Subject: Tender for clockwise drone propulsion arms

We run a high-voltage grid, and our line crews fly eight-rotor drones along it with inspection gear. We need complete propulsion arms that plug into the airframe: motor, controller and folding propeller on a length of tube. This lot is the version that turns clockwise seen from above, 800 a year.

The supply is twelve lithium cells, 44.4 V nominal and 50.4 V full, with at most 40 A and 1,600 W for 180 s. We specify 100 rpm per volt, 3.7 N m at the shaft and a 60 A controller. Each arm must lift 90 N at full throttle and 40 N in hover. The drone may roll at 200 degrees a second at full throttle. It flies in rain and frost.

Our frame grips a round tube, 30 mm outside, whose inner end lies 388 mm from the rotor's axis. The leads leave there with an XT60 plug and a four-way 2.54 mm signal plug, and must reach 150 mm beyond it. The propeller seat must be the common one, an 8 mm spigot and four M3 screws on a 20 mm circle. Neighbouring rotors leave a swept circle of 850 mm. Folded, the arm goes into a case slot 500 mm long, 150 mm wide and 120 mm high. It may weigh 1.1 kg. A green lamp must show from below.

Bids are also scored on upkeep. Our depots must be able to change a motor or controller with hand tools and no soldering. Bearings, seals and screws must carry standard numbers. Rotating parts are to be balanced to ISO 21940, G 6.3.

We aim at 420 euros an arm. We know you as a machining shop with a small assembly room: your tooling money covers plastics moulds and small press tools but no casting dies, and you don't mould carbon-filled plastics.

## Design

**What full throttle and a hard roll demand**

1. **Propeller of 770 mm.** I estimate 90 N at 3,650 rpm (382 rad/s) for 3.6 N m. That is 3.6 × 382 = 1,380 W at the shaft and about 1,560 W from the pack. For blades of the same form, lift per torque falls with diameter: at the full 850 mm, 3.7 N m lifts only 90 × 3.7/3.6 × 770/850 = 84 N. At 700 mm, 90 N needs 1,380 × 770/700 = 1,520 W at the shaft, and with some 180 W of losses that breaks the 1,600 W limit. Hover takes 3.6 × 40/90 = 1.6 N m.

2. **Two loads size the rotor.** A blade of 73 g with its centre 157 mm out pulls 0.073 × 0.157 × 382² = 1.67 kN. A roll of 3.5 rad/s puts 2 × 0.0052 kg m² × 382 × 3.5 = 14 N m on the shaft, with the propeller's inertia estimated.

**Torque without gears**

3. **A wide, flat outrunner drives the propeller directly.** At equal magnetic stress, torque grows with radius squared times length, and the active mass with radius times length. A 60 mm stator would need 18 mm of stack and about a third more active mass than my 81 mm one, which needs 9.8 mm. At 100 rpm per volt the motor gives 0.0955 N m per amp, so 3.7 N m takes 39 A. Full speed needs 36.5 V plus about 3 V across the winding, which leaves some 5 V for a tired pack.

4. **36 slots and 42 poles.** Each tooth carries 11 turns of 0.8 mm wire. The 1.6 mm magnets run over a 0.4 mm gap inside a steel ring 1.2 mm thick. The stack is 28 sheets of 0.35 mm, the thinnest that the shop stocks; thinner sheet would lose less power in the iron.

5. **Two 6901 bearings, 21 mm apart.** The roll loads each with 14/0.021 = 670 N, against a static rating of 1.46 kN. The 12 mm journal, bored 4.5 mm, sees 14,000/166 = 84 MPa, where hardened 420 steel endures some 400. Lift passes from the cap through the shaft's collar, a retainer and the lower bearing into the stator carrier. A 25 N wave washer takes out the end play.

**Keeping the controller cool and dry**

6. **The controller lies flat under the motor, in the propeller's wash.** The alternative is inside the tube. There a board 25 mm wide would need about 150 mm of length for the same area, would take the room where the spare lead is stowed and would get no wash. At 40 A the MOSFETs lose 40² × 2 × 0.0023 = 7 W by conduction. A pad squeezed to 0.75 mm carries this into the pod's roof with about 5 K of drop.

7. **Pod and tube clamp are one milled body of 6061.** A die casting needs the die that we can't buy. The cover, each screw through the wall and each winding contact has an O-ring; the motor stays open for air. The tube sits 38 mm deep in a slit sleeve. Two M3 screws at 0.45 N m give about 1,500 N together, ideally 2π × 0.15 × 0.015 × 1,500 = 21 N m of grip against the roll's 14 N m. A rivet fixes the level. At the frame, lift bends the 30 × 27 mm carbon tube with 90 × 388 / 912 = 38 MPa, and the roll adds up to 15; such a tube bears some hundreds.

8. **The leads run inside the tube.** A grommet behind a screwed plate seals them and takes light pulls; its grip is to be tested. Power ends in ring lugs, signal and lamp in plugs, and the winding in sockets for three 3.5 mm bullets, so nothing needs unsoldering. Seven loose turns store 7 × (69.7 − 36) = 236 mm of lead.

**Blades that fold and still hold 1.67 kN**

9. **Each hinge is a steel sleeve held at both ends.** The sleeve is 6.96 mm outside and 4.2 mm inside, and sees 1,670 / (2 × 24.2) = 35 MPa in double shear. Bending governs: 1,670 × (17.2/4 − 13/8) / 28.7 = 156 MPa between its seats, where soft 420 steel yields at about 345. An M4 bolt clamps it solid, so tightening doesn't pinch the blade. A 120 N disc spring sets about 0.2 N m of folding friction and keeps it through frost and wear. A blade's weight makes only 0.073 × 9.81 × 0.12 = 0.09 N m.

10. **Blades are moulded in PA6 with 30% glass.** Carbon laminate would be lighter and stiffer, but hand lay-up works against the price aim. The softer nylon asks for sections up to 5 mm thick and an unbroken eye 20.8 mm wide and 13 mm deep round a brass bush. An eye 8 mm deep could reach 96 MPa in a hard roll: each blade's 7 N m bends the two 5.4 mm walls with 7,000 × 6 / (10.8 × 8²) = 61 MPa, and the pull adds 35. Damp nylon breaks at about 110 and should bear at least twice the stress. Bending falls with the square of the depth and the pull's share with the depth, so 13 mm sees 61 × (8/13)² + 35 × 8/13 = 45 MPa.

11. **A 3.5 mm washer lifts the hub off the bell.** The hinge bolts end 3 mm below the hub, so 0.5 mm stays free.

**How 800 a year are made**

- Milled from 6061 or 7075: arm body, hub plates, hub cover.
- Turned, then milled or drilled where needed: bottom cover, stator carrier, bell cap, propeller washer.
- Turned: shaft (hardened and ground), retainer, rotor ring, skirt, hinge sleeves, blade bushes.
- Moulded: blades, lens, phase plug, grommet. The rigid ones need draft and even walls.
- Stamped: laminations. Die-cut: thermal pad.
- Assembled as circuit boards: controller, lamp.
- Laser-cut from acetal sheet: gland plate, friction washers.
- Bought: tube, bearings, magnets, springs, contacts, seals, screws.

**Building it, and opening it again**

1. Bond the sheets on the carrier, coat the stack, then wind and varnish it. Press in the bearings, fit the winding's plug and test the insulation.
2. Press shaft, cap and ring together, glue in the magnets, close with the skirt and balance. Lower the bell over the stator; fit retainer and end screw.
3. Screw the motor to the pod from inside. Fit pad, controller and standoffs.
4. Pass the harness in, draw up its gland plate and connect it.
5. Close the cover with lens and lamp on it.
6. Feed the leads through the tube, clamp it level and rivet it.
7. Build the propeller from a matched pair of blades, balance it and screw it on last.

For service, remove the cover, two lugs, two plugs and four standoffs. The controller then pulls out of the winding's plug, and the four motor screws lie behind it.

**Check against the tender**

- Clockwise rotation: met, the blades' leading edges face that way.
- 90 N and 40 N of lift: to be tested. Hover's 1.6 N m is within the 2 N m that I expect the motor to hold continuously.
- 3.7 N m and 100 rpm per volt: to be tested.
- 50.4 V: met, with 80 V MOSFETs and capacitors.
- 40 A and 1,600 W for 180 s: firmware holds both limits; the heat is to be tested. At 39 A the 61 g of copper takes 120 W, 5 K a second if none left it, so it depends on the airflow. The firmware eases off when hot. If it does so within the 180 s, this need is missed, and the motor must get more copper or air holes in its cap.
- 60 A controller: missed as a lasting rating. I expect about 50 A steady and 60 A for seconds; to be tested. For a lasting 60 A the board needs thicker copper. Its heating has to be worked out, and so has that of the capacitors, whose ripple grows with the current; the supply leads never carry more than 40 A.
- Roll of 200 degrees a second: met for bearings and shaft; the tube clamp's grip is to be tested. The blade's eye may reach 45 MPa for a moment, where damp nylon breaks at about 110, 2.4 times as much. A weld line round the bush may halve that, so the mould's gate must keep it out of the most stressed walls. Just past the root the blade is only 5 mm thick and may be weaker still: its stress from roll, lift and pull must be worked out before release. Both spots need a spin test with damp blades, rolled at 200 degrees a second at full speed. A thrown blade can kill, so no arm may fly before that test.
- Flutter: expected only above 4,200 rpm, so the governor must hold 3,650; to be tested.
- Rain and frost: to be tested. The motor relies on varnish and bearing shields. If water passes the shields, rubber-sealed 6901-2RS bearings must take their place, in the same seats.
- Tube and plugs: met, 30 mm and 388 mm. Lead reach: met, about 230 mm.
- Propeller seat: met, an 8 mm spigot and four M3 screws on a 20 mm circle.
- Swept circle: met, 770 mm.
- Case slot: met, 432 × 132 × 103 mm with the blades along the tube.
- Mass: met. I estimated 902 g; adding up the pieces gives up to 972 g, also inside the limit.
- Green lamp: fitted; visibility to be tested.
- Balance: to be tested on every unit. Putty goes in the cap, the skirt and under the hub's arms.
- Depot repair: met for motor and controller. Changing the tube means drilling out the rivet.
- Standard numbers: met for the bearings and for all screws; the lamp's two are ISO 7049 ST2.2 × 4.5. Missed for the O-rings, which are common sizes, ordered by size alone, and for the lead grommet, which is moulded for this arm. The O-rings must become ISO 3601 sizes, whose thicker cord needs larger seats, wider pads in the cover, wider motor feet and standoffs to cover them, and a thicker pod roof. The supply lugs must then move away from the wider standoffs, or they could short to the body. Will you accept our own number on the grommet, which comes fitted to the harness?
- 420 euros: not costed yet, which must be done before we bid. Bar stock, moulded blades and catalogue parts serve it.

The model that follows doesn't yet show the board's thicker copper or the standard O-rings. Both must be in before the first delivery. The blade's stress sum and spin test hold up release.

design.py (build123d, millimetres) builds the pieces and their assembly, and ends with product, the parts list, where each made piece names the folder of its shop programs. Part 1 of 2:

FILE: design.py
"""Propulsion arm of a multirotor: 100 KV outrunner, 60 A controller pod, tube clamp and folding propeller, clockwise."""

import functools
import math

from build123d import *


UP, DOWN = (Align.CENTER, Align.CENTER, Align.MIN), (Align.CENTER, Align.CENTER, Align.MAX)
CORNER = 3.2  # milled inside corners
LEAD_IN, BUSH_EDGE = 0.3, 0.2
PRESS, RING_PRESS = 0.03, 0.1  # on a diameter
PLAY = 0.04  # off a shaft that slips in

# Tube: the 30 mm standard of multirotor arms
TUBE_D, TUBE_BORE, TUBE_L = 30, 27, 335
TUBE_Z = 17
RIVET_X, RIVET_HOLE, RIVET_SEAT_D, RIVET_SEAT_Z = -78, 2.5, 6, 33.7

# Arm body
POD_X, POD_D = -5, 79  # the pod stands off centre, toward the tube
POD_Z, ROOF_Z, POD_CHAMFER, CHAMFER_SWEEP = 2.5, 21, 1.2, 95
SLEEVE_D, MOUTH_X, MOUTH_TAPER, TAPER_ANGLE = 34, -91, 2.5, 30
SOCKET_D, SOCKET_X, BULKHEAD_X = 30.15, -53, -48.5  # takes a tube of 30 +-0.1
SEAM_Z, SEAM_W, SEAM_DEPTH, SEAM_SWEEP, SAW_R = 14.5, 0.4, 0.2, 115, 16
NECK_R, NECK_Z = 10, 37
CHIN = ((-55, 0), (-44, POD_Z))  # slope from the sleeve up to the pod's underside
WINDOW_H, WINDOW_X, HORN_X, HORN_R = 13, -21, -13, 27
LUG_R, LUG_Y, LUG_XS, LUG_Z0, LUG_Z1, RIB_Y = 3.5, -19.6, (-85, -71), 8.5, 20.5, -17.3
SLIT_W, SLIT_X, SLIT_Y = 1.3, -59.5, -30
ROOM_D, ROOM_CHAMFER, CEILING_Z, PLINTH_X = 75, 0.5, 19, -20
BOSS_D, BOSS_Z, BOSS_THREAD_L, BOSS_DRILL_L = 7, 14.8, 4.7, 5.4
POSTS = [(sx * 19, sy * 25) for sx in (-1, 1) for sy in (-1, 1)]  # about the pod's centre
PILOT_D, PILOT_BORE, PILOT_H = 24.4, 20, 1.5
M3_CLEAR, M3_DRILL = 3.4, 2.5
PHASE_X, PHASE_YS, PHASE_BORE = -33, (-13, 0, 13), 7.3
LEAD_Z, LEAD_YS = 10.5, (-5, 0, 5)  # plus, signal, minus

# Bottom cover, lens and seals
COVER_D, COVER_H, COVER_FLAT_D, COVER_FLOOR, COVER_ROOM_D, COVER_PAD_D = 74.9, 6.8, 69, 1.2, 70, 6.5
ORING_D, ORING_CORD, ORING_Z, GROOVE_D, GROOVE_W = 72, 1.5, 4.7, 72.6, 2
SINK_D = 5.6  # ISO 10642 M2.5
PRY_Z, PRY_H, PRY_R, PRY_CUTTER_D = 1.2, 1.4, 34, 20  # two slots for a screwdriver, which levers against the pod's rim
PRY_ANGLES = [math.degrees(math.atan2(y, x)) for x, y in POSTS[1:3]]
LENS_HOLE, LENS_D, LENS_WALL, LENS_FLANGE_D = 30, 29.8, 1.5, 36
LENS_BOSS_D, LENS_BOSS_Y, LENS_PILOT, LENS_PILOT_L, LENS_FILLET = 4.4, 10, 1.85, 4.6, 0.4
MOTOR_SEAL, MOTOR_SEAL_SEAT = (3, 1), (5.5, 0.75)  # O-ring round each motor screw: bore, cord; its seat: diameter, depth
COVER_SEAL, COVER_SEAL_SEAT = (2.5, 0.8), (4.5, 0.6)  # the same round each cover screw

# The harness comes ready made, with grommet and gland plate on it; its lugs and its inner plug pass the port
PORT, PORT_Z, PORT_X = (18.4, 10.4), 12.2, -40.5  # width and height, middle, inner end
GROMMET_SEAT, GROMMET_SEAT_L = (21.4, 13.4), 1.5
GROMMET, GROMMET_L, GROMMET_TIP, GROMMET_BORE = (19, 11), 4, 0.6, 3.2
GROMMET_FLANGE, GROMMET_FLANGE_T = (20.4, 12.4), 1.8
GLAND_D, GLAND_T, GLAND_SLOT, GLAND_YS, GLAND_Z, GLAND_THREAD_L, GLAND_DRILL_L = 26.6, 3, (14.2, 4.2), (-5, 5), 22, 6, 7

# Boards
BOARD_D, BOARD_T, BOARD_HOLE, PIN_HOLE, TERMINAL_HOLE = 71, 2, 2.7, 3, 4.3
BOARD_FLAT_X = -32  # from the pod's centre: the board passes the harness here, on its way out
BOARD_Z = BOSS_Z - BOARD_T
FET_X, FET_OFFSET, FET_SIZE = -25, 3.25, (6, 5, 0.7)  # SuperSO8 with a metal top
FET_YS = [y + side * FET_OFFSET for y in PHASE_YS for side in (-1, 1)]
PAD_SIZE, PAD_CORNER, PAD_SQUEEZE = (8, 39, 1), 1, 0.25
PLINTH_Z = BOSS_Z + FET_SIZE[2] + PAD_SIZE[2] - PAD_SQUEEZE
SUPPLY_X, SUPPLY_Y, SIGNAL_X, LAMP_PLUG = -16.3, 23.3, 0, (4, 10.5)  # where the leads end under the controller
TERMINAL_D, TERMINAL_H, TERMINAL_SPIGOT_D = 6, 1.5, 4.2
RING_LUG_D, RING_LUG_T, RING_LUG_L, RING_LUG_BARREL, RING_LUG_ANGLE = 6, 0.8, 11, (2.3, 3.9, 5), 50  # DIN 46234 3 - 2.5; the barrel's bore, outside and length
LAMP_D, LAMP_T, LAMP_Z, LAMP_HOLE = 30, 1, 5.8, 2.4  # leaves 6 under the controller, whose sockets take 4.4
LAMP_PAD_X, LAMP_PAD_Y, LAMP_WIRE_HOLE = 6.5, 2.1, 0.85

# Stator
SLOTS, SHEETS, SHEET_T = 36, 28, 0.35
STACK_Z, STACK_H = 45.1, SHEETS * SHEET_T
STATOR_D, STATOR_BORE, YOKE_R, TOOTH_W, SHOE_R, SLOT_MOUTH, SHEET_CORNER = 81, 56, 30.5, 3, 39.4, 1.8, 0.3
KEY_R, KEY_AT, KEYWAY_D = 1.4, 28.4, 3
INSULATION, INSULATED = 0.2, (29.5, 40.3)  # epoxy coat in the slots and on both ends of the stack, and the radii between which it lies
COIL = ((31, 0.95), (39, 1.65))  # radius and depth of the winding at each end of a tooth

# Stator carrier, heights from its feet
SPOKES, SPOKE_W, FOOT_D, FOOT_R, FOOT_H = 6, 2.4, 7, 22, 8.5
FOOT_THREAD_L, FOOT_DRILL_L = 6.8, 7.7  # blind, so that no water follows the thread
FEET = [(FOOT_R * math.cos(math.radians(a)), FOOT_R * math.sin(math.radians(a))) for a in (60, 120, 240, 300)]
HUB_D, WAIST_D, RIM_R = 29, 36, 26.3
SHOULDER_D, SHOULDER_T, SHOULDER_H = 59, 1.6, STACK_Z - ROOF_Z
SEAT_D = STATOR_BORE - 0.1
HUB_H, PILOT_DEPTH = SHOULDER_H + STACK_H, 4.5
BEARING_BORE, BEARING_D, BEARING_W, BEARING_SPAN = 12, 24, 6, 21  # 6901 ZZ
BEARING_H, BEARING_SEAT_D, ABUTMENT_D = 5.2, BEARING_D - 0.01, 21.6  # M7 seats, one on each side of the abutment
BEARING_Z, BALL_CIRCLE, BALL_D = ROOF_Z + BEARING_H, 18, 3.2
WAVE_WASHER, WAVE_H = (12.2, 18, 0.2), 0.8  # 1.4 high when free: it lifts the rotor with 25 N, the way that thrust does
RETAINER = (4.2, 15.5, 2)

# The winding's plug: three sockets for 3.5 mm bullets, which stand in the neck
PLUG_TUBE_D, PLUG_TIP_Z, PLUG_T, PLUG_R, PLUG_WIRE_HOLE, PLUG_DRAFT, PLUG_FILLET = 7, 16.6, 2.4, 4.6, 3.6, 0.5, 0.5
PLUG_RIB, PLUG_RIB_X = (1.6, 14), -27.8  # bears under the carrier's shoulder
PEG_D, PEG_CORE_D, PEG_L = 2 * CORNER - 0.1, 3.4, 3  # two pegs straddle a spoke, in the corners of its windows
PEG_Y = SPOKE_W / 2 + CORNER
PEG_X = -math.sqrt((RIM_R - CORNER) ** 2 - PEG_Y**2)
PLUG_SEAL, PLUG_SEAL_SEAT = (7, 1.5), (9.4, 2.2)  # O-ring round each tube: bore, cord; its seat: diameter, depth
BULLET_D, BULLET_L, BULLET_COLLAR_H, BULLET_TAIL = 3.5, 7, 1.5, (2.8, 2.2)
CONTACT_D, CONTACT_L, CONTACT_Z = 4.5, 13, 16.8

# Rotor
BELL_D, BELL_Z, CAP_H, CAP_CHAMFER = 87.8, 65, 5.5, 0.7
CAP_GROOVES, CAP_GROOVE_W, CAP_GROOVE_DEPTH = (1.4, 3.3), 0.7, 0.5
CAP_DEPTH, CAP_SKIN, CAP_RIB_DEPTH, CAP_RIB_W, CAP_RIBS, CAP_HUB_D, NOSE_D = 11, 1.5, 5.8, 1.6, 6, 26, 16
MAGNET_DEPTH, MAGNET_PLAY = 9, 0.1  # below this the cap ends in a comb, whose fingers space the magnets
RING_D, RING_BORE, RING_H, SPIGOT_BORE = 87.4, 85, 18.3, 82.4
RING_Z = BELL_Z - CAP_H - RING_H
SKIRT_H, SKIRT_SPIGOT, SKIRT_CHAMFER = 3, 2.5, 1.2
GUTTER_D, GUTTER_W, GUTTER_Z = 83.8, 1.5, -2.2  # takes balancing putty
POLES, MAGNET_W, MAGNET_T, MAGNET_H = 42, 5, 1.6, 12
SHAFT_D, SHAFT_TOP_Z = 8, 72.8
JOURNAL_D, SHAFT_BORE, SHAFT_BORE_L = BEARING_BORE - 0.01, 4.5, 32  # g5, so that the bell slips in
COLLAR_D, COLLAR_T, COLLAR_SEAT_D, COLLAR_DEPTH = 14.6, 1.5, 15, 1.6
COLLAR_Z = BELL_Z - COLLAR_DEPTH
SHAFT_L, SHAFT_SEAT_L, SHAFT_THREAD_L = COLLAR_Z - BEARING_Z, CAP_DEPTH - COLLAR_DEPTH, 8
RELIEF_D, RELIEF_W, SHAFT_CHAMFER = 11.4, 0.9, 0.5
SHAFT_DRILL_L = SHAFT_THREAD_L + 2.2

# Propeller hub: four M3 on the 20 mm circle of 28 to 30 inch propellers
PROP_CIRCLE, PROP_HOLE = 20, 3.2
PROP_SCREWS = [(PROP_CIRCLE / 2 * math.cos(math.radians(a)), PROP_CIRCLE / 2 * math.sin(math.radians(a))) for a in (45, 135, 225, 315)]
PROP_WASHER = (8.1, 26, 3.5)
HINGE_X, HUB_Z = 34.5, BELL_Z + PROP_WASHER[2]
HINGES = [(-HINGE_X, 0), (HINGE_X, 0)]
LOWER_PLAN, LOWER_T = (41.5, 13, 19, 8.5, 5), 7.5  # half length, half width, where it tapers, half width at the end, corner
UPPER_PLAN, UPPER_T = (44.5, 13, 19, 9.5, 6), 2.5
CREST_PLAN, CREST_T, CREST_R = (41.5, 12.5, 19, 7.5, 5), 3, 1
RECESS_PLAN = (28, 10.3, 17, 7.5, 4)
BLOCK_L, BLOCK_H, BLOCK_R = 38, 14.5, 4
TENON_W, TENON_H, TENON_R, TENON_PLAY = 22, 3, 4, 0.1
LIGHTENING = ((21.5, 13, 15, 5.7), (15.1, 4.6, 16, 8.5))  # place, length, width, depth: under the arms, where balancing putty goes, and in the block
HEAD_POCKET_D, HEAD_POCKET_L = 5.8, 3.5
BOLT_HOLE, BOLT_POCKET_D, BOLT_POCKET_L = 4.2, 9.5, 0.5
NUT_POCKET, NUT_DEPTH = (11.4, 7.1), 3.5
PIVOT_D, PIVOT_SEAT, CREST_SEAT = 7, 2.8, 0.6  # the sleeve passes right through the upper plate, and the bolt clamps it between cover and lower plate
HINGE_SLEEVE = (4.2, PIVOT_D - PLAY, PIVOT_SEAT + BLOCK_H + UPPER_T + CREST_SEAT)
DISC_SPRING, DISC_SPRING_H = (7.2, 14, 0.35), 0.5  # DIN 2093 C 14, 0.8 high when free: 120 N, which sets the folding friction
THRUST_WASHER, FRICTION_WASHER = (7, 13, 0.5), (7.2, 14, 0.5)  # under and over the root
ROOT_T = BLOCK_H - DISC_SPRING_H - THRUST_WASHER[2] - FRICTION_WASHER[2]
BLADE_BUSH = (PIVOT_D, 10, ROOT_T)  # knurled, and moulded into the root
UPPER_Z = HUB_Z + LOWER_T + BLOCK_H
BLADE_Z = UPPER_Z - FRICTION_WASHER[2] - ROOT_T / 2

# Blade, along +y from its hinge: station, trailing edge x and z, leading edge x and z, thickness, camber
# Thick sections with their mass well forward keep flutter over 4200 rpm in damp nylon
BLADE_SHANK = [(-8, -7.5, 0, 7.5, 0, 3.6, 0), (1, -10, -0.3, 12.6, 0.3, 4, 0.1), (10, -12.4, -1.2, 14.8, 0.8, 4.4, 0.3), (20, -14.3, -2.7, 16.3, 1.6, 4.6, 0.6), (30, -16.3, -4.5, 17.5, 2.4, 4.8, 1),
               (39, -18.6, -6.2, 18.6, 3.1, 5, 1.3), (47, -22, -7.6, 19.6, 3.7, 5, 1.6), (55, -29, -9.1, 20.7, 4.3, 5, 2), (62, -38, -10.3, 21.6, 4.8, 5, 2.4)]
BLADE_SPAN = [BLADE_SHANK[-1], (92, -36.8, -10, 22.2, 5.2, 5, 2.5), (122, -34.3, -8.8, 22.8, 5.5, 4.9, 2.5), (155, -31.3, -6.7, 23.3, 5.9, 4.7, 2.4), (190, -28.1, -4.3, 23.9, 6.3, 4.3, 2.2), (225, -24.8, -1.9, 24.4, 6.7, 3.8, 2),
              (258, -21.6, 0.4, 24.9, 7.2, 3.3, 1.8), (288, -18.5, 3, 25.2, 8.5, 2.7, 1.6), (313, -15.4, 6.6, 24.8, 11, 2.2, 1.4), (335, -12.3, 11.8, 23.8, 15, 1.8, 1.2)]
BLADE_TIP = [BLADE_SPAN[-1], (347, -10.3, 15.6, 17, 17.3, 1.6, 0.8)]
BLADE_END = [BLADE_TIP[-1], (350, 1, 17.5, 15, 18, 1.5, 0.3)]
BLADE_PANELS = (BLADE_SHANK, BLADE_SPAN, BLADE_TIP, BLADE_END)
AEROFOIL = [(0.008, 0.28), (0.03, 0.52), (0.08, 0.79), (0.15, 0.95), (0.25, 1), (0.45, 0.8), (0.7, 0.36), (1, 0)]  # share of the chord and of the thickness
TRAILING_EDGE = 0.8
ROOT_W, ROOT_HEEL, DRAFT = 17, 10.5, 1
ROOT_FLAT, ROOT_L, ROOT_END_T, ROOT_END_X = 12, 44, 1.5, -2  # the root fades into the aerofoil, and its trailing flank slants in until it lies under the skin
# The eye is an unbroken ring round the bush, and bears 1.7 kN at full speed. Its two shoulders meet the hub at the ends of the fold, before the tips can touch.
# In glass-filled nylon it is 2 wider on each side than the root, and 13 deep, so that damp nylon bears twice the stress of a hard roll
EYE = ((-7, -ROOT_HEEL), (7, -ROOT_HEEL), (10.3, -7), (10.3, 1), (15.2, 5), (15, 11.5), (ROOT_W / 2, 15), (ROOT_W / 2, ROOT_L), (ROOT_END_X, ROOT_L), (-13.5, 14.5), (-15, 9), (-10.5, 2), (-10.5, -7))
EYE_R, LEADING_STOP, TRAILING_STOP = 1.5, 2.5, 4  # the stops, in degrees past square
# Cores under the root, on both sides, 1.5 or more inside its outline, clear of the line of pull and lying along the ring's stress: x, y, length, width, angle
ROOT_CORES, ROOT_CORE_DEPTH = ((3.5, 19.5, 24, 4, 90), (7, -7, 3.6, 1.4, 45)), 8
SHOULDER_CORES = ((9.5, 7.8, 9, 3, 90), (-9.5, 11, 12, 3, 90))  # one to suit each shoulder

# Leads
POWER_D, SIGNAL_D, PHASE_D, LAMP_LEAD_D = 3.4, 3.4, 2.2, 1.1
SIGNAL_DIP, LAMP_LOOP_X = 0.8, -10  # under the middle phase's solder joint; where the lamp leads' slack turns
STOW_R, STOW_X, STOW_PITCH, STOW_TURNS = 9.5, -100, 36, 7  # the spare length lies in the tube in loose turns
POWER_PLUG, POWER_PITCH, SIGNAL_PLUG, PLUG_X = (16, 15.6, 8.2), 7.2, (14, 10.2, 2.6), -371

ROTOR_ANGLE, TOE_IN = 30.5, 1.5


def lathe_section(*points):
    """Half a section through the axis, from (radius, height) corners."""
    with BuildSketch(Plane.XZ, mode=Mode.PRIVATE) as section:
        with BuildLine():
            Polyline(*points, close=True)
        make_face()
    return section.sketch


def hub_plan(length, width, shoulder, end, corner):
    """The boat-shaped outline that the hub's plates share."""
    with BuildSketch(mode=Mode.PRIVATE) as plan:
        half = [(shoulder, -width), (length, -end), (length, end), (shoulder, width)]
        Polygon(*half, *[(-x, -y) for x, y in half], align=None)
        fillet([v for v in plan.vertices() if abs(v.X) > shoulder + 1], corner)
        fillet([v for v in plan.vertices() if abs(abs(v.X) - shoulder) < 0.01], 20)
    return plan.sketch


def sector_plan(inner, outer, count, rib):
    """The windows between radial ribs, the first rib along x."""
    with BuildSketch(mode=Mode.PRIVATE) as plan:
        Circle(outer)
        Circle(inner, mode=Mode.SUBTRACT)
        with PolarLocations(outer / 2, count):
            Rectangle(outer + 2, rib, mode=Mode.SUBTRACT)
        fillet([v for v in plan.vertices() if abs(v.Y) > 0.01], CORNER)
    return plan.sketch


def room_plan(diameter, boss):
    """A round room with a boss at each post, blended into its wall."""
    post, blend, reach = math.hypot(*POSTS[0]), diameter / 2 - CORNER, boss / 2 + CORNER
    along = (post**2 + blend**2 - reach**2) / (2 * post)
    across = math.sqrt(blend**2 - along**2)
    with BuildSketch(mode=Mode.PRIVATE) as plan:
        Circle(diameter / 2)
        with Locations(*[Rot(Z=math.degrees(math.atan2(y, x))) for x, y in POSTS]):
            Polygon((post, 0), (along, -across), (2 * along, -2 * across), (2 * along, 2 * across), (along, across), align=None, mode=Mode.SUBTRACT)
            with Locations((post, 0)):
                Circle(boss / 2, mode=Mode.SUBTRACT)
            with Locations((along, -across), (along, across)):
                Circle(CORNER)
    return plan.sketch


def ceiling_plan():
    """The deepest part of the pod's room, beside the plinth that cools the MOSFETs."""
    with BuildSketch(mode=Mode.PRIVATE) as plan:
        add(room_plan(ROOM_D, BOSS_D))
        with Locations((PLINTH_X - POD_X, 0)):
            Rectangle(POD_D, POD_D, align=(Align.MAX, Align.CENTER), mode=Mode.SUBTRACT)
        fillet(plan.vertices().group_by(Axis.X)[0], CORNER)
    return plan.sketch


def lug_plan():
    """Two clamp lugs on the rib that runs along the slit."""
    blend_y = RIB_Y - CORNER
    run = math.sqrt((LUG_R + CORNER) ** 2 - (blend_y - LUG_Y) ** 2)
    with BuildSketch(mode=Mode.PRIVATE) as plan:
        with Locations((LUG_XS[0], RIB_Y)):
            Rectangle(WINDOW_X - LUG_XS[0], LUG_R, align=(Align.MIN, Align.MIN))
        with Locations(*[(x, LUG_Y) for x in LUG_XS]):
            Circle(LUG_R)
        first, second = LUG_XS
        Polygon((first - LUG_R, LUG_Y), (first, LUG_Y), (first + run, blend_y), (second - run, blend_y), (second, LUG_Y), (second + run, blend_y), (second + run, RIB_Y + LUG_R), (first - LUG_R, RIB_Y + LUG_R), align=None)
        with Locations(((first + second) / 2, blend_y)):
            SlotCenterToCenter(second - first - 2 * run, 2 * CORNER, mode=Mode.SUBTRACT)
        with Locations((second + run, blend_y)):
            Circle(CORNER, mode=Mode.SUBTRACT)
    return plan.sketch


@functools.cache
def make_arm_body():
    pod_r, sleeve_r = POD_D / 2, SLEEVE_D / 2
    with BuildPart() as body:
        # pod and sleeve, blended at the neck
        with Locations((POD_X, 0, TUBE_Z)):
            Cylinder(pod_r, 2 * SLEEVE_D)
        with BuildSketch(Plane.YZ.offset(MOUTH_X)):
            with Locations((0, TUBE_Z)):
                Circle(sleeve_r)
        extrude(amount=WINDOW_X - MOUTH_X)
        fillet(body.edges().filter_by(GeomType.BSPLINE), NECK_R)
        mouth = body.faces().sort_by(Axis.X)[0]
        chamfer(mouth.edges(), MOUTH_TAPER * math.tan(math.radians(TAPER_ANGLE)), MOUTH_TAPER, reference=mouth)
        extrude(Pos(Z=LUG_Z0) * lug_plan(), LUG_Z1 - LUG_Z0, dir=(0, 0, 1))
        # side view: underside, chin, top of the neck, and the window under the bell
        (x0, z0), (x1, z1) = CHIN
        with BuildSketch(Plane.XZ):
            with BuildLine():
                Polyline((WINDOW_X, ROOF_Z + WINDOW_H), (HORN_X, ROOF_Z + WINDOW_H), (HORN_X, NECK_Z), (MOUTH_X - 1, NECK_Z), (MOUTH_X - 1, 2 * z0 - z1), (2 * x0 - x1, 2 * z0 - z1), (x1, z1), (pod_r, POD_Z), (pod_r, ROOF_Z), (WINDOW_X, ROOF_Z))
                ThreePointArc((WINDOW_X, ROOF_Z), (WINDOW_X - WINDOW_H / 2, ROOF_Z + WINDOW_H / 2), (WINDOW_X, ROOF_Z + WINDOW_H))
            make_face()
        extrude(amount=POD_D, both=True, mode=Mode.INTERSECT)
        with Locations((0, 0, ROOF_Z)):
            Cylinder(HORN_R, NECK_Z, align=UP, mode=Mode.SUBTRACT)
            Cylinder((PILOT_D - PLAY) / 2, PILOT_H, align=UP)
        chamfer(body.edges().filter_by(GeomType.CIRCLE).filter_by_position(Axis.Z, ROOF_Z + PILOT_H - 0.01, ROOF_Z + PILOT_H + 0.01).filter_by(lambda e: e.is_closed), LEAD_IN)
        with Locations((0, 0, ROOF_Z)):
            Cylinder(PILOT_BORE / 2, PILOT_H, align=UP, mode=Mode.SUBTRACT)
        # chamfer round the roof, which runs out beside the horns
        run_out = POD_CHAMFER + 1
        edge = lathe_section((pod_r + 1, ROOF_Z - run_out), (pod_r + 1, ROOF_Z + 1), (pod_r - run_out, ROOF_Z + 1))
        revolve(Pos(POD_X, 0) * Rot(Z=-CHAMFER_SWEEP) * edge, Axis((POD_X, 0, 0), (0, 0, 1)), 2 * CHAMFER_SWEEP, mode=Mode.SUBTRACT)
        with Locations((POD_X, 0, ROOF_Z - run_out)):
            with PolarLocations(pod_r + 1, 2, -CHAMFER_SWEEP, 4 * CHAMFER_SWEEP):
                Cone(0, run_out + 0.5, run_out + 0.5, align=UP, mode=Mode.SUBTRACT)
        # hairline round the pod
        with BuildSketch(Plane.XY.offset(SEAM_Z)):
            with Locations((POD_X, 0)):
                SlotArc(Edge.make_circle(pod_r - SEAM_DEPTH + SAW_R, start_angle=-SEAM_SWEEP, end_angle=SEAM_SWEEP), 2 * SAW_R)
        extrude(amount=SEAM_W / 2, both=True, mode=Mode.SUBTRACT)
        # the controller's room
        with Locations((POD_X, 0, POD_Z)):
            Cylinder(ROOM_D / 2, BOSS_Z - POD_Z, align=UP, mode=Mode.SUBTRACT)
            Cone(ROOM_D / 2 + ROOM_CHAMFER, ROOM_D / 2 - 1, ROOM_CHAMFER + 1, align=UP, mode=Mode.SUBTRACT)
        extrude(Pos(POD_X, 0, BOSS_Z) * room_plan(ROOM_D, BOSS_D), PLINTH_Z - BOSS_Z, dir=(0, 0, 1), mode=Mode.SUBTRACT)
        extrude(Pos(POD_X, 0, PLINTH_Z) * ceiling_plan(), CEILING_Z - PLINTH_Z, dir=(0, 0, 1), mode=Mode.SUBTRACT)
        with Locations(*[(POD_X + x, y, BOSS_Z) for x, y in POSTS]):
            Cylinder(2.5 / 2, BOSS_THREAD_L, align=UP, mode=Mode.SUBTRACT)  # M2.5
            Cylinder(2.05 / 2, BOSS_DRILL_L, align=UP, mode=Mode.SUBTRACT)
        with Locations(*[(x, y, ROOF_Z) for x, y in FEET]):
            Cylinder(M3_CLEAR / 2, ROOF_Z - CEILING_Z, align=DOWN, mode=Mode.SUBTRACT)
            Cylinder(MOTOR_SEAL_SEAT[0] / 2, MOTOR_SEAL_SEAT[1], align=DOWN, mode=Mode.SUBTRACT)
        with Locations(*[(PHASE_X, y, NECK_Z) for y in PHASE_YS]):
            Cylinder(PHASE_BORE / 2, NECK_Z - PLINTH_Z, align=DOWN, mode=Mode.SUBTRACT)
            Cylinder(PLUG_SEAL_SEAT[0] / 2, PLUG_SEAL_SEAT[1], align=DOWN, mode=Mode.SUBTRACT)
            Cone(PLUG_SEAL_SEAT[0] / 2 - 1, PLUG_SEAL_SEAT[0] / 2 + LEAD_IN, LEAD_IN + 1, align=DOWN, mode=Mode.SUBTRACT)
        # tube socket, and the harness's port
        with Locations(Plane.YZ.offset(MOUTH_X)):
            with Locations((0, TUBE_Z)):
                Cylinder(SOCKET_D / 2, SOCKET_X - MOUTH_X, align=UP, mode=Mode.SUBTRACT)
                Cylinder(TUBE_BORE / 2, BULKHEAD_X - MOUTH_X, align=UP, mode=Mode.SUBTRACT)
                Cone(SOCKET_D / 2 + LEAD_IN, SOCKET_D / 2 - 1, LEAD_IN + 1, align=UP, mode=Mode.SUBTRACT)
        for size, depth in ((PORT, PORT_X - BULKHEAD_X), (GROMMET_SEAT, GROMMET_SEAT_L)):
            with BuildSketch(Plane.YZ.offset(BULKHEAD_X)):
                with Locations((0, PORT_Z)):
                    SlotOverall(*size)
            extrude(amount=depth, mode=Mode.SUBTRACT)
        with Locations(Plane.YZ.offset(BULKHEAD_X)):
            with Locations(*[(y, GLAND_Z) for y in GLAND_YS]):
                Cylinder(3 / 2, GLAND_THREAD_L, align=UP, mode=Mode.SUBTRACT)  # M3
                Cylinder(M3_DRILL / 2, GLAND_DRILL_L, align=UP, mode=Mode.SUBTRACT)
        # clamp and rivet
        with BuildSketch(Plane.XY.offset(TUBE_Z)):
            SlotCenterPoint((MOUTH_X, SLIT_Y), (SLIT_X, SLIT_Y), 2 * SAW_R)
        extrude(amount=SLIT_W / 2, both=True, mode=Mode.SUBTRACT)
        with Locations(*[(x, LUG_Y, TUBE_Z) for x in LUG_XS]):
            Cylinder(M3_CLEAR / 2, LUG_Z1 - TUBE_Z, align=UP, mode=Mode.SUBTRACT)
            Cylinder(3 / 2, TUBE_Z - LUG_Z0, align=DOWN, mode=Mode.SUBTRACT)  # M3
        with Locations((RIVET_X, 0, RIVET_SEAT_Z)):
            Cylinder(RIVET_SEAT_D / 2, 1, align=UP, mode=Mode.SUBTRACT)
            Cylinder(RIVET_HOLE / 2, 4, align=DOWN, mode=Mode.SUBTRACT)
    return body.part


def make_tube():
    with BuildPart() as tube:
        with BuildSketch(Plane.YZ):
            Circle(TUBE_D / 2)
            Circle(TUBE_BORE / 2, mode=Mode.SUBTRACT)
        extrude(amount=-TUBE_L)
        with Locations((RIVET_X - SOCKET_X, 0)):
            Cylinder(RIVET_HOLE / 2, TUBE_D, align=UP, mode=Mode.SUBTRACT)  # drilled through the sleeve once the motor is level
    return tube.part


def make_bottom_cover():
    r = COVER_D / 2
    with BuildPart() as cover:
        revolve(lathe_section((LENS_HOLE / 2, 0), (COVER_FLAT_D / 2, 0), (r, POD_Z), (r, COVER_H - LEAD_IN), (r - LEAD_IN, COVER_H), (LENS_HOLE / 2, COVER_H)), Axis.Z)
        with BuildSketch(Plane.XY.offset(ORING_Z)):
            Circle(r + 1)
            Circle(GROOVE_D / 2, mode=Mode.SUBTRACT)
        extrude(amount=GROOVE_W / 2, both=True, mode=Mode.SUBTRACT)
        extrude(Pos(Z=COVER_FLOOR) * room_plan(COVER_ROOM_D, COVER_PAD_D), COVER_H, dir=(0, 0, 1), mode=Mode.SUBTRACT)
        with Locations(*POSTS):
            Cylinder(BOARD_HOLE / 2, COVER_H, align=UP, mode=Mode.SUBTRACT)
            Cone(SINK_D / 2, 0, SINK_D / 2, align=UP, mode=Mode.SUBTRACT)
        with Locations(*[(x, y, COVER_H) for x, y in POSTS]):
            Cylinder(COVER_SEAL_SEAT[0] / 2, COVER_SEAL_SEAT[1], align=DOWN, mode=Mode.SUBTRACT)
        with Locations(*[Rot(Z=angle) * Pos(PRY_R + PRY_CUTTER_D / 2, 0, PRY_Z) for angle in PRY_ANGLES]):
            Cylinder(PRY_CUTTER_D / 2, PRY_H, align=UP, mode=Mode.SUBTRACT)
    return cover.part


def make_lens():
    r, top, lean = LENS_D / 2, COVER_FLOOR + LENS_WALL, 0.05
    with BuildPart() as lens:
        revolve(lathe_section((0, 0), (r - lean, 0), (r, COVER_FLOOR), (LENS_FLANGE_D / 2, COVER_FLOOR), (LENS_FLANGE_D / 2 - lean, top), (r - 0.5, top), (r - 1.5, LENS_WALL), (0, LENS_WALL)), Axis.Z)
        with Locations((0, -LENS_BOSS_Y, LAMP_Z), (0, LENS_BOSS_Y, LAMP_Z)):
            Cone(LENS_BOSS_D / 2 + 0.1, LENS_BOSS_D / 2, LAMP_Z - LENS_WALL, align=DOWN)
            Cone(LENS_PILOT / 2 - lean, LENS_PILOT / 2, LENS_PILOT_L, align=DOWN, mode=Mode.SUBTRACT)
        fillet(lens.edges().filter_by(GeomType.CIRCLE).filter_by_position(Axis.Z, LENS_WALL - 0.01, LENS_WALL + 0.01), LENS_FILLET)
    return lens.part


def gland_plan():
    with BuildSketch(mode=Mode.PRIVATE) as plan:
        Circle(GLAND_D / 2)
        with Locations((0, LEAD_Z - TUBE_Z)):
            SlotOverall(*GLAND_SLOT, mode=Mode.SUBTRACT)
        with Locations(*[(y, GLAND_Z - TUBE_Z) for y in GLAND_YS]):
            Circle(M3_CLEAR / 2, mode=Mode.SUBTRACT)
    return plan.sketch


def make_gland_plate():
    with BuildPart() as plate:
        extrude(gland_plan(), GLAND_T, dir=(0, 0, 1))
    return plate.part


def make_lead_grommet():
    with BuildPart() as grommet:
        with BuildSketch():
            SlotOverall(*GROMMET)
        extrude(amount=GROMMET_L)
        chamfer(grommet.edges().group_by(Axis.Z)[-1], GROMMET_TIP)
        with BuildSketch():
            SlotOverall(*GROMMET_FLANGE)
        extrude(amount=-GROMMET_FLANGE_T)
        with Locations(*[(y, LEAD_Z - PORT_Z) for y in LEAD_YS]):
            Hole(GROMMET_BORE / 2)
    return grommet.part


def make_controller_board():
    with BuildPart() as board:
        with BuildSketch():
            Circle(BOARD_D / 2)
            with Locations((BOARD_FLAT_X, 0)):
                Rectangle(BOARD_D, BOARD_D, align=(Align.MAX, Align.CENTER), mode=Mode.SUBTRACT)
            with Locations(*POSTS):
                Circle(BOARD_HOLE / 2, mode=Mode.SUBTRACT)
            with Locations(*[(PHASE_X - POD_X, y) for y in PHASE_YS]):
                Circle(PIN_HOLE / 2, mode=Mode.SUBTRACT)
            with Locations((SUPPLY_X - POD_X, -SUPPLY_Y), (SUPPLY_X - POD_X, SUPPLY_Y)):
                Circle(TERMINAL_HOLE / 2, mode=Mode.SUBTRACT)
        extrude(amount=BOARD_T)
    return board.part


def make_lamp_board():
    with BuildPart() as board:
        with BuildSketch():
            Circle(LAMP_D / 2)
            with Locations((0, -LENS_BOSS_Y), (0, LENS_BOSS_Y)):
                Circle(LAMP_HOLE / 2, mode=Mode.SUBTRACT)
            with Locations((LAMP_PAD_X - POD_X, -LAMP_PAD_Y), (LAMP_PAD_X - POD_X, LAMP_PAD_Y)):
                Circle(LAMP_WIRE_HOLE / 2, mode=Mode.SUBTRACT)
        extrude(amount=LAMP_T)
    return board.part


def make_thermal_pad():
    with BuildPart() as pad:
        with BuildSketch():
            RectangleRounded(*PAD_SIZE[:2], PAD_CORNER)
        extrude(amount=-PAD_SIZE[2])
    return pad.part


def foot_plan():
    """The carrier's lower end: six round feet, each blended into the hub."""
    blend, reach = HUB_D / 2 + CORNER, FOOT_D / 2 + CORNER
    along = (FOOT_R**2 + blend**2 - reach**2) / (2 * FOOT_R)
    across = math.sqrt(blend**2 - along**2)
    with BuildSketch(mode=Mode.PRIVATE) as plan:
        Circle(HUB_D / 2)
        with PolarLocations(0, SPOKES):
            Polygon((0, 0), (along, -across), (FOOT_R, 0), (along, across), align=None)
            with Locations((FOOT_R, 0)):
                Circle(FOOT_D / 2)
            with Locations((along, -across), (along, across)):
                Circle(CORNER, mode=Mode.SUBTRACT)
    return plan.sketch


def make_stator_carrier():
    under, c = SHOULDER_H - SHOULDER_T, LEAD_IN
    with BuildPart() as carrier:
        revolve(lathe_section((0, FOOT_H), (WAIST_D / 2, FOOT_H), (WAIST_D / 2, under), (SHOULDER_D / 2, under), (SHOULDER_D / 2, SHOULDER_H), (SEAT_D / 2, SHOULDER_H), (SEAT_D / 2, HUB_H - c), (SEAT_D / 2 - c, HUB_H), (0, HUB_H)), Axis.Z)
        extrude(Pos(Z=FOOT_H) * sector_plan(HUB_D / 2, RIM_R, SPOKES, SPOKE_W), HUB_H, dir=(0, 0, 1), mode=Mode.SUBTRACT)
        extrude(foot_plan(), FOOT_H, dir=(0, 0, 1))
        # pilot bore, and a bearing seat on each side of the abutment
        pilot, seat, abutment, lower, upper = PILOT_D / 2, BEARING_SEAT_D / 2, ABUTMENT_D / 2, BEARING_H + BEARING_W, BEARING_H + BEARING_SPAN
        revolve(lathe_section((0, 0), (pilot + c, 0), (pilot, c), (pilot, PILOT_DEPTH - c), (seat, PILOT_DEPTH), (seat, lower), (abutment, lower), (abutment, upper), (seat, upper), (seat, HUB_H - c), (seat + c, HUB_H), (0, HUB_H)),
                Axis.Z, mode=Mode.SUBTRACT)
        with Locations((KEY_AT, 0, SHOULDER_H)):
            Cylinder(KEYWAY_D / 2, STACK_H, align=UP, mode=Mode.SUBTRACT)
        with Locations(*FEET):
            Cylinder(3 / 2, FOOT_THREAD_L, align=UP, mode=Mode.SUBTRACT)  # M3
            Cylinder(M3_DRILL / 2, FOOT_DRILL_L, align=UP, mode=Mode.SUBTRACT)
    return carrier.part


def make_phase_plug():
    """Three tubes under a plate, which two pegs hold on the stator carrier; z = 0 lies on the neck."""
    lean, tube_l, stop = math.tan(math.radians(PLUG_DRAFT)), NECK_Z - PLUG_TIP_Z, STACK_Z - SHOULDER_T - NECK_Z
    step, pegs = CONTACT_Z + CONTACT_L - NECK_Z, [(PEG_X, -PEG_Y), (PEG_X, PEG_Y)]
    with BuildPart() as plug:
        with BuildSketch():
            with Locations((PHASE_X, 0)):
                SlotCenterToCenter(PHASE_YS[-1] - PHASE_YS[0], 2 * PLUG_R, rotation=90)
                RectangleRounded(PEG_X + PLUG_R - PHASE_X, 2 * (PEG_Y + PEG_D / 2 + 0.5), CORNER, align=(Align.MIN, Align.CENTER))
        extrude(amount=PLUG_T, taper=PLUG_DRAFT)
        with BuildSketch(Plane.XY.offset(PLUG_T)):
            with Locations((PLUG_RIB_X, 0)):
                Rectangle(*PLUG_RIB)
        extrude(amount=stop - PLUG_T, taper=PLUG_DRAFT)
        fillet(plug.faces().filter_by(Plane.XY).sort_by(Axis.Z)[1].inner_wires().edges(), PLUG_FILLET)
        with Locations(*[(x, y, stop + PEG_L) for x, y in pegs]):
            Cone(PEG_D / 2 + lean * (stop - PLUG_T), PEG_D / 2 - lean * PEG_L, stop + PEG_L - PLUG_T, align=DOWN)
            Cone(PEG_CORE_D / 2 - lean * (stop + PEG_L), PEG_CORE_D / 2, stop + PEG_L, align=DOWN, mode=Mode.SUBTRACT)
        with Locations(*[(PHASE_X, y, 0) for y in PHASE_YS]):
            Cone(PLUG_TUBE_D / 2 - lean * tube_l, PLUG_TUBE_D / 2, tube_l, align=DOWN)
        fillet(plug.edges().filter_by(GeomType.CIRCLE).filter_by_position(Axis.Z, -0.01, 0.01).filter_by(lambda e: e.is_closed), PLUG_FILLET)
        with Locations(*[(PHASE_X, y, step) for y in PHASE_YS]):
            seat = (CONTACT_D + PLAY) / 2
            Cone(seat + lean * (tube_l + step), seat, tube_l + step, align=DOWN, mode=Mode.SUBTRACT)
            Cone(PLUG_WIRE_HOLE / 2, PLUG_WIRE_HOLE / 2 + lean * (PLUG_T - step), PLUG_T - step, align=UP, mode=Mode.SUBTRACT)
    return plug.part


def slot_corners(coat=0):
    """Half of the winding slot that lies along x, from its root to its mouth, inside a coat of that thickness."""
    a, shoe, mouth = math.pi / SLOTS, SHOE_R - coat, SLOT_MOUTH / 2 - coat
    on_tooth = lambda along, across: (along * math.cos(a) + across * math.sin(a), along * math.sin(a) - across * math.cos(a))
    under_shoe = (shoe * math.sin(a) - mouth) / math.cos(a)
    return [on_tooth(YOKE_R + coat, TOOTH_W / 2 + coat), on_tooth(shoe, TOOTH_W / 2 + coat), on_tooth(shoe, under_shoe), (STATOR_D / 2 + 1, mouth)]


def slotted_plan(bore, outside, coat=0):
    """A ring with the winding slots."""
    half = slot_corners(coat)
    with BuildSketch(mode=Mode.PRIVATE) as slot:
        Polygon(*[(x, -y) for x, y in half], *half[::-1], align=None)
        if not coat:
            fillet([v for v in slot.vertices() if abs(v.Y) > SLOT_MOUTH / 2 + 0.01], SHEET_CORNER)
    with BuildSketch(mode=Mode.PRIVATE) as plan:
        Circle(outside / 2)
        Circle(bore / 2, mode=Mode.SUBTRACT)
        with PolarLocations(0, SLOTS, 180 / SLOTS):
            add(slot.sketch, mode=Mode.SUBTRACT)
    return plan.sketch


def make_lamination():
    with BuildPart() as sheet:
        with BuildSketch():
            add(slotted_plan(STATOR_BORE, STATOR_D))
            with Locations((KEY_AT, 0)):
                Circle(KEY_R)
        extrude(amount=SHEET_T)
    return sheet.part


def make_stator_insulation():
    """The epoxy skin of the bonded stack."""
    with BuildPart() as skin:
        extrude(Pos(Z=-INSULATION) * slotted_plan(*[2 * r for r in INSULATED], INSULATION), STACK_H + 2 * INSULATION, dir=(0, 0, 1))
        extrude(slotted_plan(STATOR_BORE, STATOR_D), STACK_H, dir=(0, 0, 1), mode=Mode.SUBTRACT)
    return skin.part


def make_coil():
    w, h = TOOTH_W + 2 * INSULATION, STACK_H + 2 * INSULATION
    with BuildPart() as coil:
        for radius, depth in COIL:
            with BuildSketch(Plane.YZ.offset(radius)):
                RectangleRounded(w + 2 * depth, h + 2 * depth + 0.6, depth + 0.8)
        loft()
        Box(STATOR_D, w, h, mode=Mode.SUBTRACT)
    return coil.part


def make_bush(bore, outside, length, edge=BUSH_EDGE):
    with BuildPart() as bush:
        Cylinder(outside / 2, length, align=UP)
        chamfer(bush.edges().filter_by(GeomType.CIRCLE), edge)
        Hole(bore / 2)
    return bush.part


def make_blade_bush():
    return make_bush(*BLADE_BUSH)


def make_retainer():
    return make_bush(*RETAINER)


def make_hinge_sleeve():
    return make_bush(*HINGE_SLEEVE, LEAD_IN)


def make_propeller_washer():
    with BuildPart() as washer:
        add(make_bush(*PROP_WASHER))
        with Locations(*PROP_SCREWS):
            Hole(PROP_HOLE / 2)
    return washer.part


def make_flat_ring(bore, outside, thickness):
    with BuildPart() as ring:
        with BuildSketch():
            Circle(outside / 2)
            Circle(bore / 2, mode=Mode.SUBTRACT)
        extrude(amount=thickness)
    return ring.part


def make_friction_washer():
    return make_flat_ring(*FRICTION_WASHER)


def make_shaft():
    r, seat, spigot, top, c = JOURNAL_D / 2, (BEARING_BORE + PRESS) / 2, (SHAFT_D - PLAY) / 2, SHAFT_TOP_Z - COLLAR_Z, SHAFT_CHAMFER
    with BuildPart() as shaft:
        revolve(lathe_section((0, -SHAFT_L), (r - c, -SHAFT_L), (r, c - SHAFT_L), (r, -SHAFT_SEAT_L), (seat, -SHAFT_SEAT_L), (seat, -RELIEF_W), (RELIEF_D / 2, -RELIEF_W), (RELIEF_D / 2, 0),
                              (COLLAR_D / 2, 0), (COLLAR_D / 2, COLLAR_T), (spigot, COLLAR_T), (spigot, top - c), (spigot - c, top), (0, top)), Axis.Z)
        with Locations((0, 0, -SHAFT_L)):
            Cylinder(4 / 2, SHAFT_THREAD_L, align=UP, mode=Mode.SUBTRACT)  # M4
            Cylinder(3.3 / 2, SHAFT_DRILL_L, align=UP, mode=Mode.SUBTRACT)
        with Locations((0, 0, top)):
            Cylinder(SHAFT_BORE / 2, SHAFT_BORE_L, align=DOWN, mode=Mode.SUBTRACT)
    return shaft.part


def make_bell_cap():
    r, bore, spigot, c = BELL_D / 2, BEARING_BORE / 2, (RING_BORE + RING_PRESS) / 2, LEAD_IN
    with BuildPart() as cap:
        revolve(lathe_section((bore, -COLLAR_DEPTH - c), (bore + c, -COLLAR_DEPTH), (COLLAR_SEAT_D / 2, -COLLAR_DEPTH), (COLLAR_SEAT_D / 2, 0), (r - CAP_CHAMFER, 0), (r, -CAP_CHAMFER), (r, c - CAP_H), (r - c, -CAP_H),
                              (spigot, -CAP_H), (spigot, c - MAGNET_DEPTH), (spigot - c, -MAGNET_DEPTH), (spigot - c, -CAP_DEPTH), (bore, -CAP_DEPTH)), Axis.Z)
        for depth in CAP_GROOVES:
            with BuildSketch(Plane.XY.offset(-depth)):
                Circle(r + 1)
                Circle(r - CAP_GROOVE_DEPTH, mode=Mode.SUBTRACT)
            extrude(amount=-CAP_GROOVE_W, mode=Mode.SUBTRACT)
        # hollow underside, whose ribs fan the coils
        with BuildSketch(Plane.XY.offset(-CAP_RIB_DEPTH)):
            Circle(SPIGOT_BORE / 2)
            Circle(NOSE_D / 2, mode=Mode.SUBTRACT)
        extrude(amount=-CAP_DEPTH, mode=Mode.SUBTRACT)
        extrude(Pos(Z=-CAP_SKIN) * sector_plan(CAP_HUB_D / 2, SPIGOT_BORE / 2, CAP_RIBS, CAP_RIB_W), CAP_RIB_DEPTH - CAP_SKIN, dir=(0, 0, -1), mode=Mode.SUBTRACT)
        # comb: a slot for each magnet
        with BuildSketch(Plane.XY.offset(-MAGNET_DEPTH)):
            with PolarLocations(SPIGOT_BORE / 2, POLES):
                Rectangle(2 * MAGNET_T, MAGNET_W + MAGNET_PLAY)
        extrude(amount=MAGNET_DEPTH - CAP_DEPTH, mode=Mode.SUBTRACT)
        with Locations(*PROP_SCREWS):
            Hole(3 / 2)  # M3
    return cap.part


def make_rotor_ring():
    with BuildPart() as ring:
        add(make_flat_ring(RING_BORE, RING_D, RING_H))
        chamfer(ring.edges().filter_by(GeomType.CIRCLE), LEAD_IN)
    return ring.part


def make_rotor_skirt():
    r, spigot, bore, c = RING_D / 2, (RING_BORE + RING_PRESS) / 2, SPIGOT_BORE / 2, LEAD_IN
    with BuildPart() as skirt:
        revolve(lathe_section((bore, -SKIRT_H), (r - SKIRT_CHAMFER, -SKIRT_H), (r, SKIRT_CHAMFER - SKIRT_H), (r, -c), (r - c, 0), (spigot, 0), (spigot, SKIRT_SPIGOT - c), (spigot - c, SKIRT_SPIGOT), (bore, SKIRT_SPIGOT)), Axis.Z)
        with Locations((0, 0, GUTTER_Z)):
            Cylinder(GUTTER_D / 2, GUTTER_W, align=UP, mode=Mode.SUBTRACT)
    return skirt.part


def make_magnet():
    with BuildPart() as magnet:
        with BuildSketch():
            Circle(RING_BORE / 2 - 0.02)  # glue line
            Circle(RING_BORE / 2 - MAGNET_T, mode=Mode.SUBTRACT)
            Rectangle(RING_D, MAGNET_W, align=(Align.MIN, Align.CENTER), mode=Mode.INTERSECT)
        extrude(amount=MAGNET_H)
    return magnet.part


def make_lower_hub_plate():
    top = LOWER_T + BLOCK_H
    (arm_x, *arm, arm_depth), (block_x, *block, block_depth) = LIGHTENING
    with BuildPart() as plate:
        extrude(hub_plan(*LOWER_PLAN), LOWER_T, dir=(0, 0, 1))
        with BuildSketch(Plane.XY.offset(LOWER_T)):
            RectangleRounded(BLOCK_L, 2 * LOWER_PLAN[1], BLOCK_R)
        extrude(amount=BLOCK_H)
        with BuildSketch(Plane.XY.offset(top)):
            RectangleRounded(TENON_W + TENON_PLAY, TENON_W + TENON_PLAY, TENON_R)
        extrude(amount=-TENON_H, mode=Mode.SUBTRACT)
        with BuildSketch(Plane.XY.offset(top)):
            with GridLocations(2 * block_x, 0, 2, 1):
                SlotOverall(*block[::-1], rotation=90)
        extrude(amount=-block_depth, mode=Mode.SUBTRACT)
        with BuildSketch():
            with GridLocations(2 * arm_x, 0, 2, 1):
                RectangleRounded(*arm, CORNER)
        extrude(amount=arm_depth, mode=Mode.SUBTRACT)
        with BuildSketch():
            with Locations(*HINGES):
                SlotOverall(*NUT_POCKET, rotation=90)
        extrude(amount=NUT_DEPTH, mode=Mode.SUBTRACT)
        with Locations(*[(x, y, LOWER_T) for x, y in HINGES]):
            CounterBoreHole(BOLT_HOLE / 2, PIVOT_D / 2, PIVOT_SEAT)
        with Locations(*PROP_SCREWS):
            Hole(PROP_HOLE / 2)
        Hole(SHAFT_D / 2)
        Cone(SHAFT_D / 2 + LEAD_IN, 0, SHAFT_D / 2 + LEAD_IN, align=UP, mode=Mode.SUBTRACT)
    return plate.part


def make_upper_hub_plate():
    with BuildPart() as plate:
        extrude(hub_plan(*UPPER_PLAN), UPPER_T, dir=(0, 0, 1))
        chamfer(plate.edges().group_by(Axis.Z)[-1], LEAD_IN)
        with BuildSketch():
            RectangleRounded(TENON_W, TENON_W, TENON_R)
        extrude(amount=-TENON_H)
        with Locations(*[(x, y, UPPER_T) for x, y in PROP_SCREWS]):
            CounterBoreHole(PROP_HOLE / 2, HEAD_POCKET_D / 2, HEAD_POCKET_L)
        with Locations(*HINGES):
            Hole(PIVOT_D / 2)
    return plate.part


def make_hub_cover():
    with BuildPart() as cover:
        extrude(hub_plan(*CREST_PLAN), CREST_T, dir=(0, 0, 1))
        fillet(cover.edges().group_by(Axis.Z)[-1], CREST_R)
        extrude(hub_plan(*RECESS_PLAN), CREST_T, dir=(0, 0, 1), mode=Mode.SUBTRACT)
        with Locations(*HINGES):
            Cylinder(PIVOT_D / 2, CREST_SEAT, align=UP, mode=Mode.SUBTRACT)
        with Locations(*[(x, y, CREST_T) for x, y in HINGES]):
            CounterBoreHole(BOLT_HOLE / 2, BOLT_POCKET_D / 2, BOLT_POCKET_L)
    return cover.part


def camber_point(row, share):
    """The middle of a blade's section, from the leading edge (0) to the trailing edge (1)."""
    y, x1, z1, x0, z0, _, camber = row
    return Vector(x0 + (x1 - x0) * share, y, z0 + (z1 - z0) * share + 4 * camber * share * (1 - share))


def aerofoil(row):
    half = lambda form: Vector(0, 0, (TRAILING_EDGE + (row[5] - TRAILING_EDGE) * form) / 2)
    back = [camber_point(row, share) + half(form) for share, form in AEROFOIL]
    face = [camber_point(row, share) - half(form) for share, form in AEROFOIL]
    steps = [math.sqrt(share) for share, _ in AEROFOIL]
    skin = Edge.make_spline([*back[::-1], camber_point(row, 0), *face], parameters=[*(1 - s for s in steps[::-1]), 1, *(1 + s for s in steps)])
    return Wire([skin, Edge.make_line(face[-1], back[-1])])


def root_cores():
    """The hollows under a blade's root, which keep its wall even."""
    with BuildPart(mode=Mode.PRIVATE) as cores:
        with BuildSketch(Plane.XY.offset(ROOT_CORE_DEPTH - ROOT_T / 2)):
            for x, y, length, width, angle in ROOT_CORES:
                with Locations((x, y)):
                    SlotOverall(length, width, rotation=angle)
            mirror(about=Plane.YZ)
            for x, y, length, width, angle in SHOULDER_CORES:
                with Locations((x, y)):
                    SlotOverall(length, width, rotation=angle)
        extrude(amount=-ROOT_T, dir=(0, 0, 1), taper=-DRAFT)
    return cores.part


@functools.cache
def make_blade():
    with BuildPart() as blade:
        with BuildSketch() as root:
            Polygon(*EYE, align=None)
            fillet(root.vertices(), EYE_R)
        extrude(amount=ROOT_T / 2, both=True, taper=DRAFT)
        with BuildSketch(Plane.YZ):
            Polygon((ROOT_FLAT, ROOT_T / 2), (ROOT_L + 1, ROOT_END_T / 2), (ROOT_L + 1, ROOT_T), align=None)
            mirror(about=Plane.XZ)
        extrude(amount=ROOT_W, both=True, mode=Mode.SUBTRACT)
        for rows in BLADE_PANELS:
            loft([Face(aerofoil(row)) for row in rows])
        add(root_cores(), mode=Mode.SUBTRACT)
        Cylinder(BLADE_BUSH[1] / 2, ROOT_T, mode=Mode.SUBTRACT)
    return blade.part


# Standard parts


def make_cap_screw(d, length, head, key):
    """ISO 4762"""
    with BuildPart() as screw:
        Cylinder(head / 2, d, align=UP)
        chamfer(screw.edges().group_by(Axis.Z)[-1], 0.1 * d)
        Cylinder(d / 2, length, align=DOWN)
        chamfer(screw.edges().group_by(Axis.Z)[0], 0.12 * d)
        with BuildSketch(Plane.XY.offset(d)):
            RegularPolygon(key / 2, 6, major_radius=False)
        extrude(amount=-0.55 * d, mode=Mode.SUBTRACT)
    return screw.part

def make_button_screw(d, length, key):
    """ISO 7380"""
    r, high = 0.95 * d, 0.55 * d
    with BuildPart() as screw:
        with BuildSketch(Plane.XZ):
            with BuildLine():
                Polyline((0.4 * d, high), (0, high), (0, -length), (0.38 * d, -length), (d / 2, 0.12 * d - length), (d / 2, 0), (r, 0), (r, 0.15 * high))
                RadiusArc((r, 0.15 * high), (0.4 * d, high), -1.1 * d)
            make_face()
        revolve(axis=Axis.Z)
        with BuildSketch(Plane.XY.offset(high)):
            RegularPolygon(key / 2, 6, major_radius=False)
        extrude(amount=-0.6 * high, mode=Mode.SUBTRACT)
    return screw.part


def make_cover_screw():
    """ISO 10642 M2.5 x 10"""
    with BuildPart() as screw:
        revolve(lathe_section((0, 0), (SINK_D / 2, 0), (1.25, 1.25 - SINK_D / 2), (1.25, -9.75), (1, -10), (0, -10)), Axis.Z)
        with BuildSketch():
            RegularPolygon(0.75, 6, major_radius=False)
        extrude(amount=-1.1, mode=Mode.SUBTRACT)
    return screw.part


def make_lamp_screw():
    """ISO 7049 ST2.2 x 4.5"""
    with BuildPart() as screw:
        revolve(lathe_section((0, 1.6), (1.3, 1.6), (2, 0.95), (2, 0), (1.1, 0), (1.1, -2.5), (0.2, -4.5), (0, -4.5)), Axis.Z)
        with BuildSketch(Plane.XY.offset(1.6)):
            Rectangle(2.2, 0.5)
            Rectangle(0.5, 2.2)
        extrude(amount=-1, mode=Mode.SUBTRACT)
    return screw.part


def make_locknut():
    """ISO 10511 M4"""
    with BuildPart() as nut:
        with BuildSketch():
            RegularPolygon(3.5, 6, major_radius=False)
        extrude(amount=3.2)
        revolve(lathe_section((2, 0), (3.5, 0), (4.1, 0.45), (4.1, 2.75), (3.5, 3.2), (2, 3.2)), Axis.Z, mode=Mode.INTERSECT)
        revolve(lathe_section((2, 3.2), (3.3, 3.2), (3.3, 4.5), (2.8, 5), (2, 5)), Axis.Z)
    return nut.part


def make_standoff():
    """M2.5 x 6 + 6"""
    with BuildPart() as standoff:
        with BuildSketch():
            RegularPolygon(2.5, 6, major_radius=False)
        extrude(amount=6)
        revolve(lathe_section((0, 0), (0.95, 0), (0.95, -0.7), (1.25, -0.7), (1.25, -5.7), (1, -6), (0, -6)), Axis.Z)
        with Locations((0, 0, 6)):
            Cylinder(1.25, 4.5, align=DOWN, mode=Mode.SUBTRACT)
    return standoff.part


def make_bearing_inner_ring():
    with BuildPart() as ring:
        add(make_flat_ring(BEARING_BORE, 15.8, BEARING_W))
        with Locations((0, 0, BEARING_W / 2)):
            Torus(BALL_CIRCLE / 2, BALL_D / 2 + 0.01, mode=Mode.SUBTRACT)
    return ring.part


def make_bearing_outer_ring():
    with BuildPart() as ring:
        add(make_flat_ring(16, BEARING_D, BEARING_W))
        with Locations((0, 0, BEARING_W / 2)):
            Torus(BALL_CIRCLE / 2, BALL_D / 2)
        with Locations((0, 0, 0), (0, 0, BEARING_W)):
            Cylinder(20.4 / 2, 0.6, mode=Mode.SUBTRACT)  # the shields lie back
    return ring.part


def make_wave_washer():
    """Three waves, at their working height"""
    bore, outside, thickness = WAVE_WASHER
    wave, turns = (WAVE_H - thickness) / 2, [math.radians(a) for a in range(0, 360, 10)]
    rims = [Edge.make_spline([(d / 2 * math.cos(a), d / 2 * math.sin(a), wave + wave * math.cos(3 * a)) for a in turns], periodic=True) for d in (bore, outside)]
    with BuildPart() as washer:
        extrude(Face.make_surface_from_curves(*rims), amount=thickness, dir=(0, 0, 1))
    return washer.part


def make_disc_spring():
    """DIN 2093, at its working height"""
    bore, outside, thickness = DISC_SPRING
    with BuildPart() as spring:
        revolve(lathe_section((outside / 2, 0), (outside / 2, thickness), (bore / 2, DISC_SPRING_H), (bore / 2, DISC_SPRING_H - thickness)), Axis.Z)
    return spring.part


def make_o_ring(bore, cord):
    with BuildPart() as ring:
        Torus((bore + cord) / 2, cord / 2)
    return ring.part


def make_phase_pin():
    """3.5 mm bullet for a board."""
    r, collar, tail, tip = BULLET_D / 2, CONTACT_D / 2, BULLET_TAIL[0] / 2, BULLET_COLLAR_H + BULLET_L
    with BuildPart() as pin:
        revolve(lathe_section((0, -BULLET_TAIL[1]), (tail, -BULLET_TAIL[1]), (tail, 0), (collar, 0), (collar, BULLET_COLLAR_H), (r, BULLET_COLLAR_H), (r, tip - 1), (r - 0.7, tip), (0, tip)), Axis.Z)
    return pin.part


def make_phase_socket():
    """For a 3.5 mm bullet, with a solder cup on top"""
    with BuildPart() as socket:
        Cylinder(CONTACT_D / 2, CONTACT_L, align=UP)
        Cylinder(BULLET_D / 2, BULLET_L + 0.5, align=UP, mode=Mode.SUBTRACT)
        Cone(BULLET_D / 2 + LEAD_IN, BULLET_D / 2, LEAD_IN, align=UP, mode=Mode.SUBTRACT)
        with Locations((0, 0, CONTACT_L)):
            Cylinder(3 / 2, 4, align=DOWN, mode=Mode.SUBTRACT)
    return socket.part


def make_supply_terminal():
    """Solder-in bush M3"""
    with BuildPart() as terminal:
        Cylinder(TERMINAL_D / 2, TERMINAL_H, align=DOWN)
        Cylinder(TERMINAL_SPIGOT_D / 2, BOARD_T, align=UP)
        Hole(3 / 2)
    return terminal.part


def make_ring_lug():
    """DIN 46234, with its barrel along x, under the ring's face"""
    bore, outside, length = RING_LUG_BARREL
    with BuildPart() as lug:
        with BuildSketch():
            Circle(RING_LUG_D / 2)
            Rectangle(RING_LUG_L - length + 1, bore, align=(Align.MIN, Align.CENTER))
            Circle(3.2 / 2, mode=Mode.SUBTRACT)
        extrude(amount=-RING_LUG_T)
        with BuildSketch(Plane.YZ.offset(RING_LUG_L)):
            with Locations((0, -outside / 2)):
                Circle(outside / 2)
                Circle(bore / 2, mode=Mode.SUBTRACT)
        extrude(amount=-length)
    return lug.part


def make_rivet():
    """Blind rivet 2.4 x 6, as set"""
    grip = RIVET_SEAT_Z - TUBE_Z - TUBE_BORE / 2
    with BuildPart() as rivet:
        with BuildSketch(Plane.XZ):
            with BuildLine():
                Polyline((0.8, 1), (0.8, 0.3), (0, 0.3), (0, -grip - 3.3), (1.1, -grip - 3.3), (1.3, -grip - 2.4), (1.75, -grip - 1), (1.75, -grip - 0.4), (1.2, -grip), (1.2, 0), (2.5, 0), (2.5, 0.35))
                ThreePointArc((2.5, 0.35), (1.6, 0.8), (0.8, 1))
            make_face()
        revolve(axis=Axis.Z)
    return rivet.part


def make_mosfet():
    with BuildPart() as fet:
        Box(*FET_SIZE, align=UP)
    return fet.part


def make_plug(size, ways, pitch, bore):
    """A keyed housing with its sockets open toward -x."""
    length, width, height = size
    with BuildPart() as plug:
        Box(length, width, height, align=(Align.MAX, Align.CENTER, Align.MIN))
        chamfer(plug.edges().filter_by(Axis.X).group_by(Axis.Z)[-1].sort_by(Axis.Y)[-1], height / 4)
        with BuildSketch(Plane.YZ.offset(-length)):
            with Locations((0, height / 2)), GridLocations(pitch, 0, ways, 1):
                Circle(bore / 2)
        extrude(amount=length / 2, mode=Mode.SUBTRACT)
    return plug.part


def stowed_lead(y, pad, plug_y, plug_z):
    """From the controller through its seal, in loose turns along the tube, to its plug."""
    way, start = [-1, 0, 0], math.atan2(LEAD_Z - TUBE_Z, y)
    points = [*pad, ([POD_X - ROOM_D / 2, y, LEAD_Z], way), ([SOCKET_X, y, LEAD_Z], way), ([STOW_X + 20, y, LEAD_Z], way)]
    for k in range(4 * STOW_TURNS + 1):
        a = start + k * math.pi / 2
        points.append(([STOW_X - k * STOW_PITCH / 4, STOW_R * math.cos(a), TUBE_Z + STOW_R * math.sin(a)], [-STOW_PITCH / math.tau, -STOW_R * math.sin(a), STOW_R * math.cos(a)]))
    return [["arm", *point] for point in (*points, ([PLUG_X, plug_y, plug_z], way))]
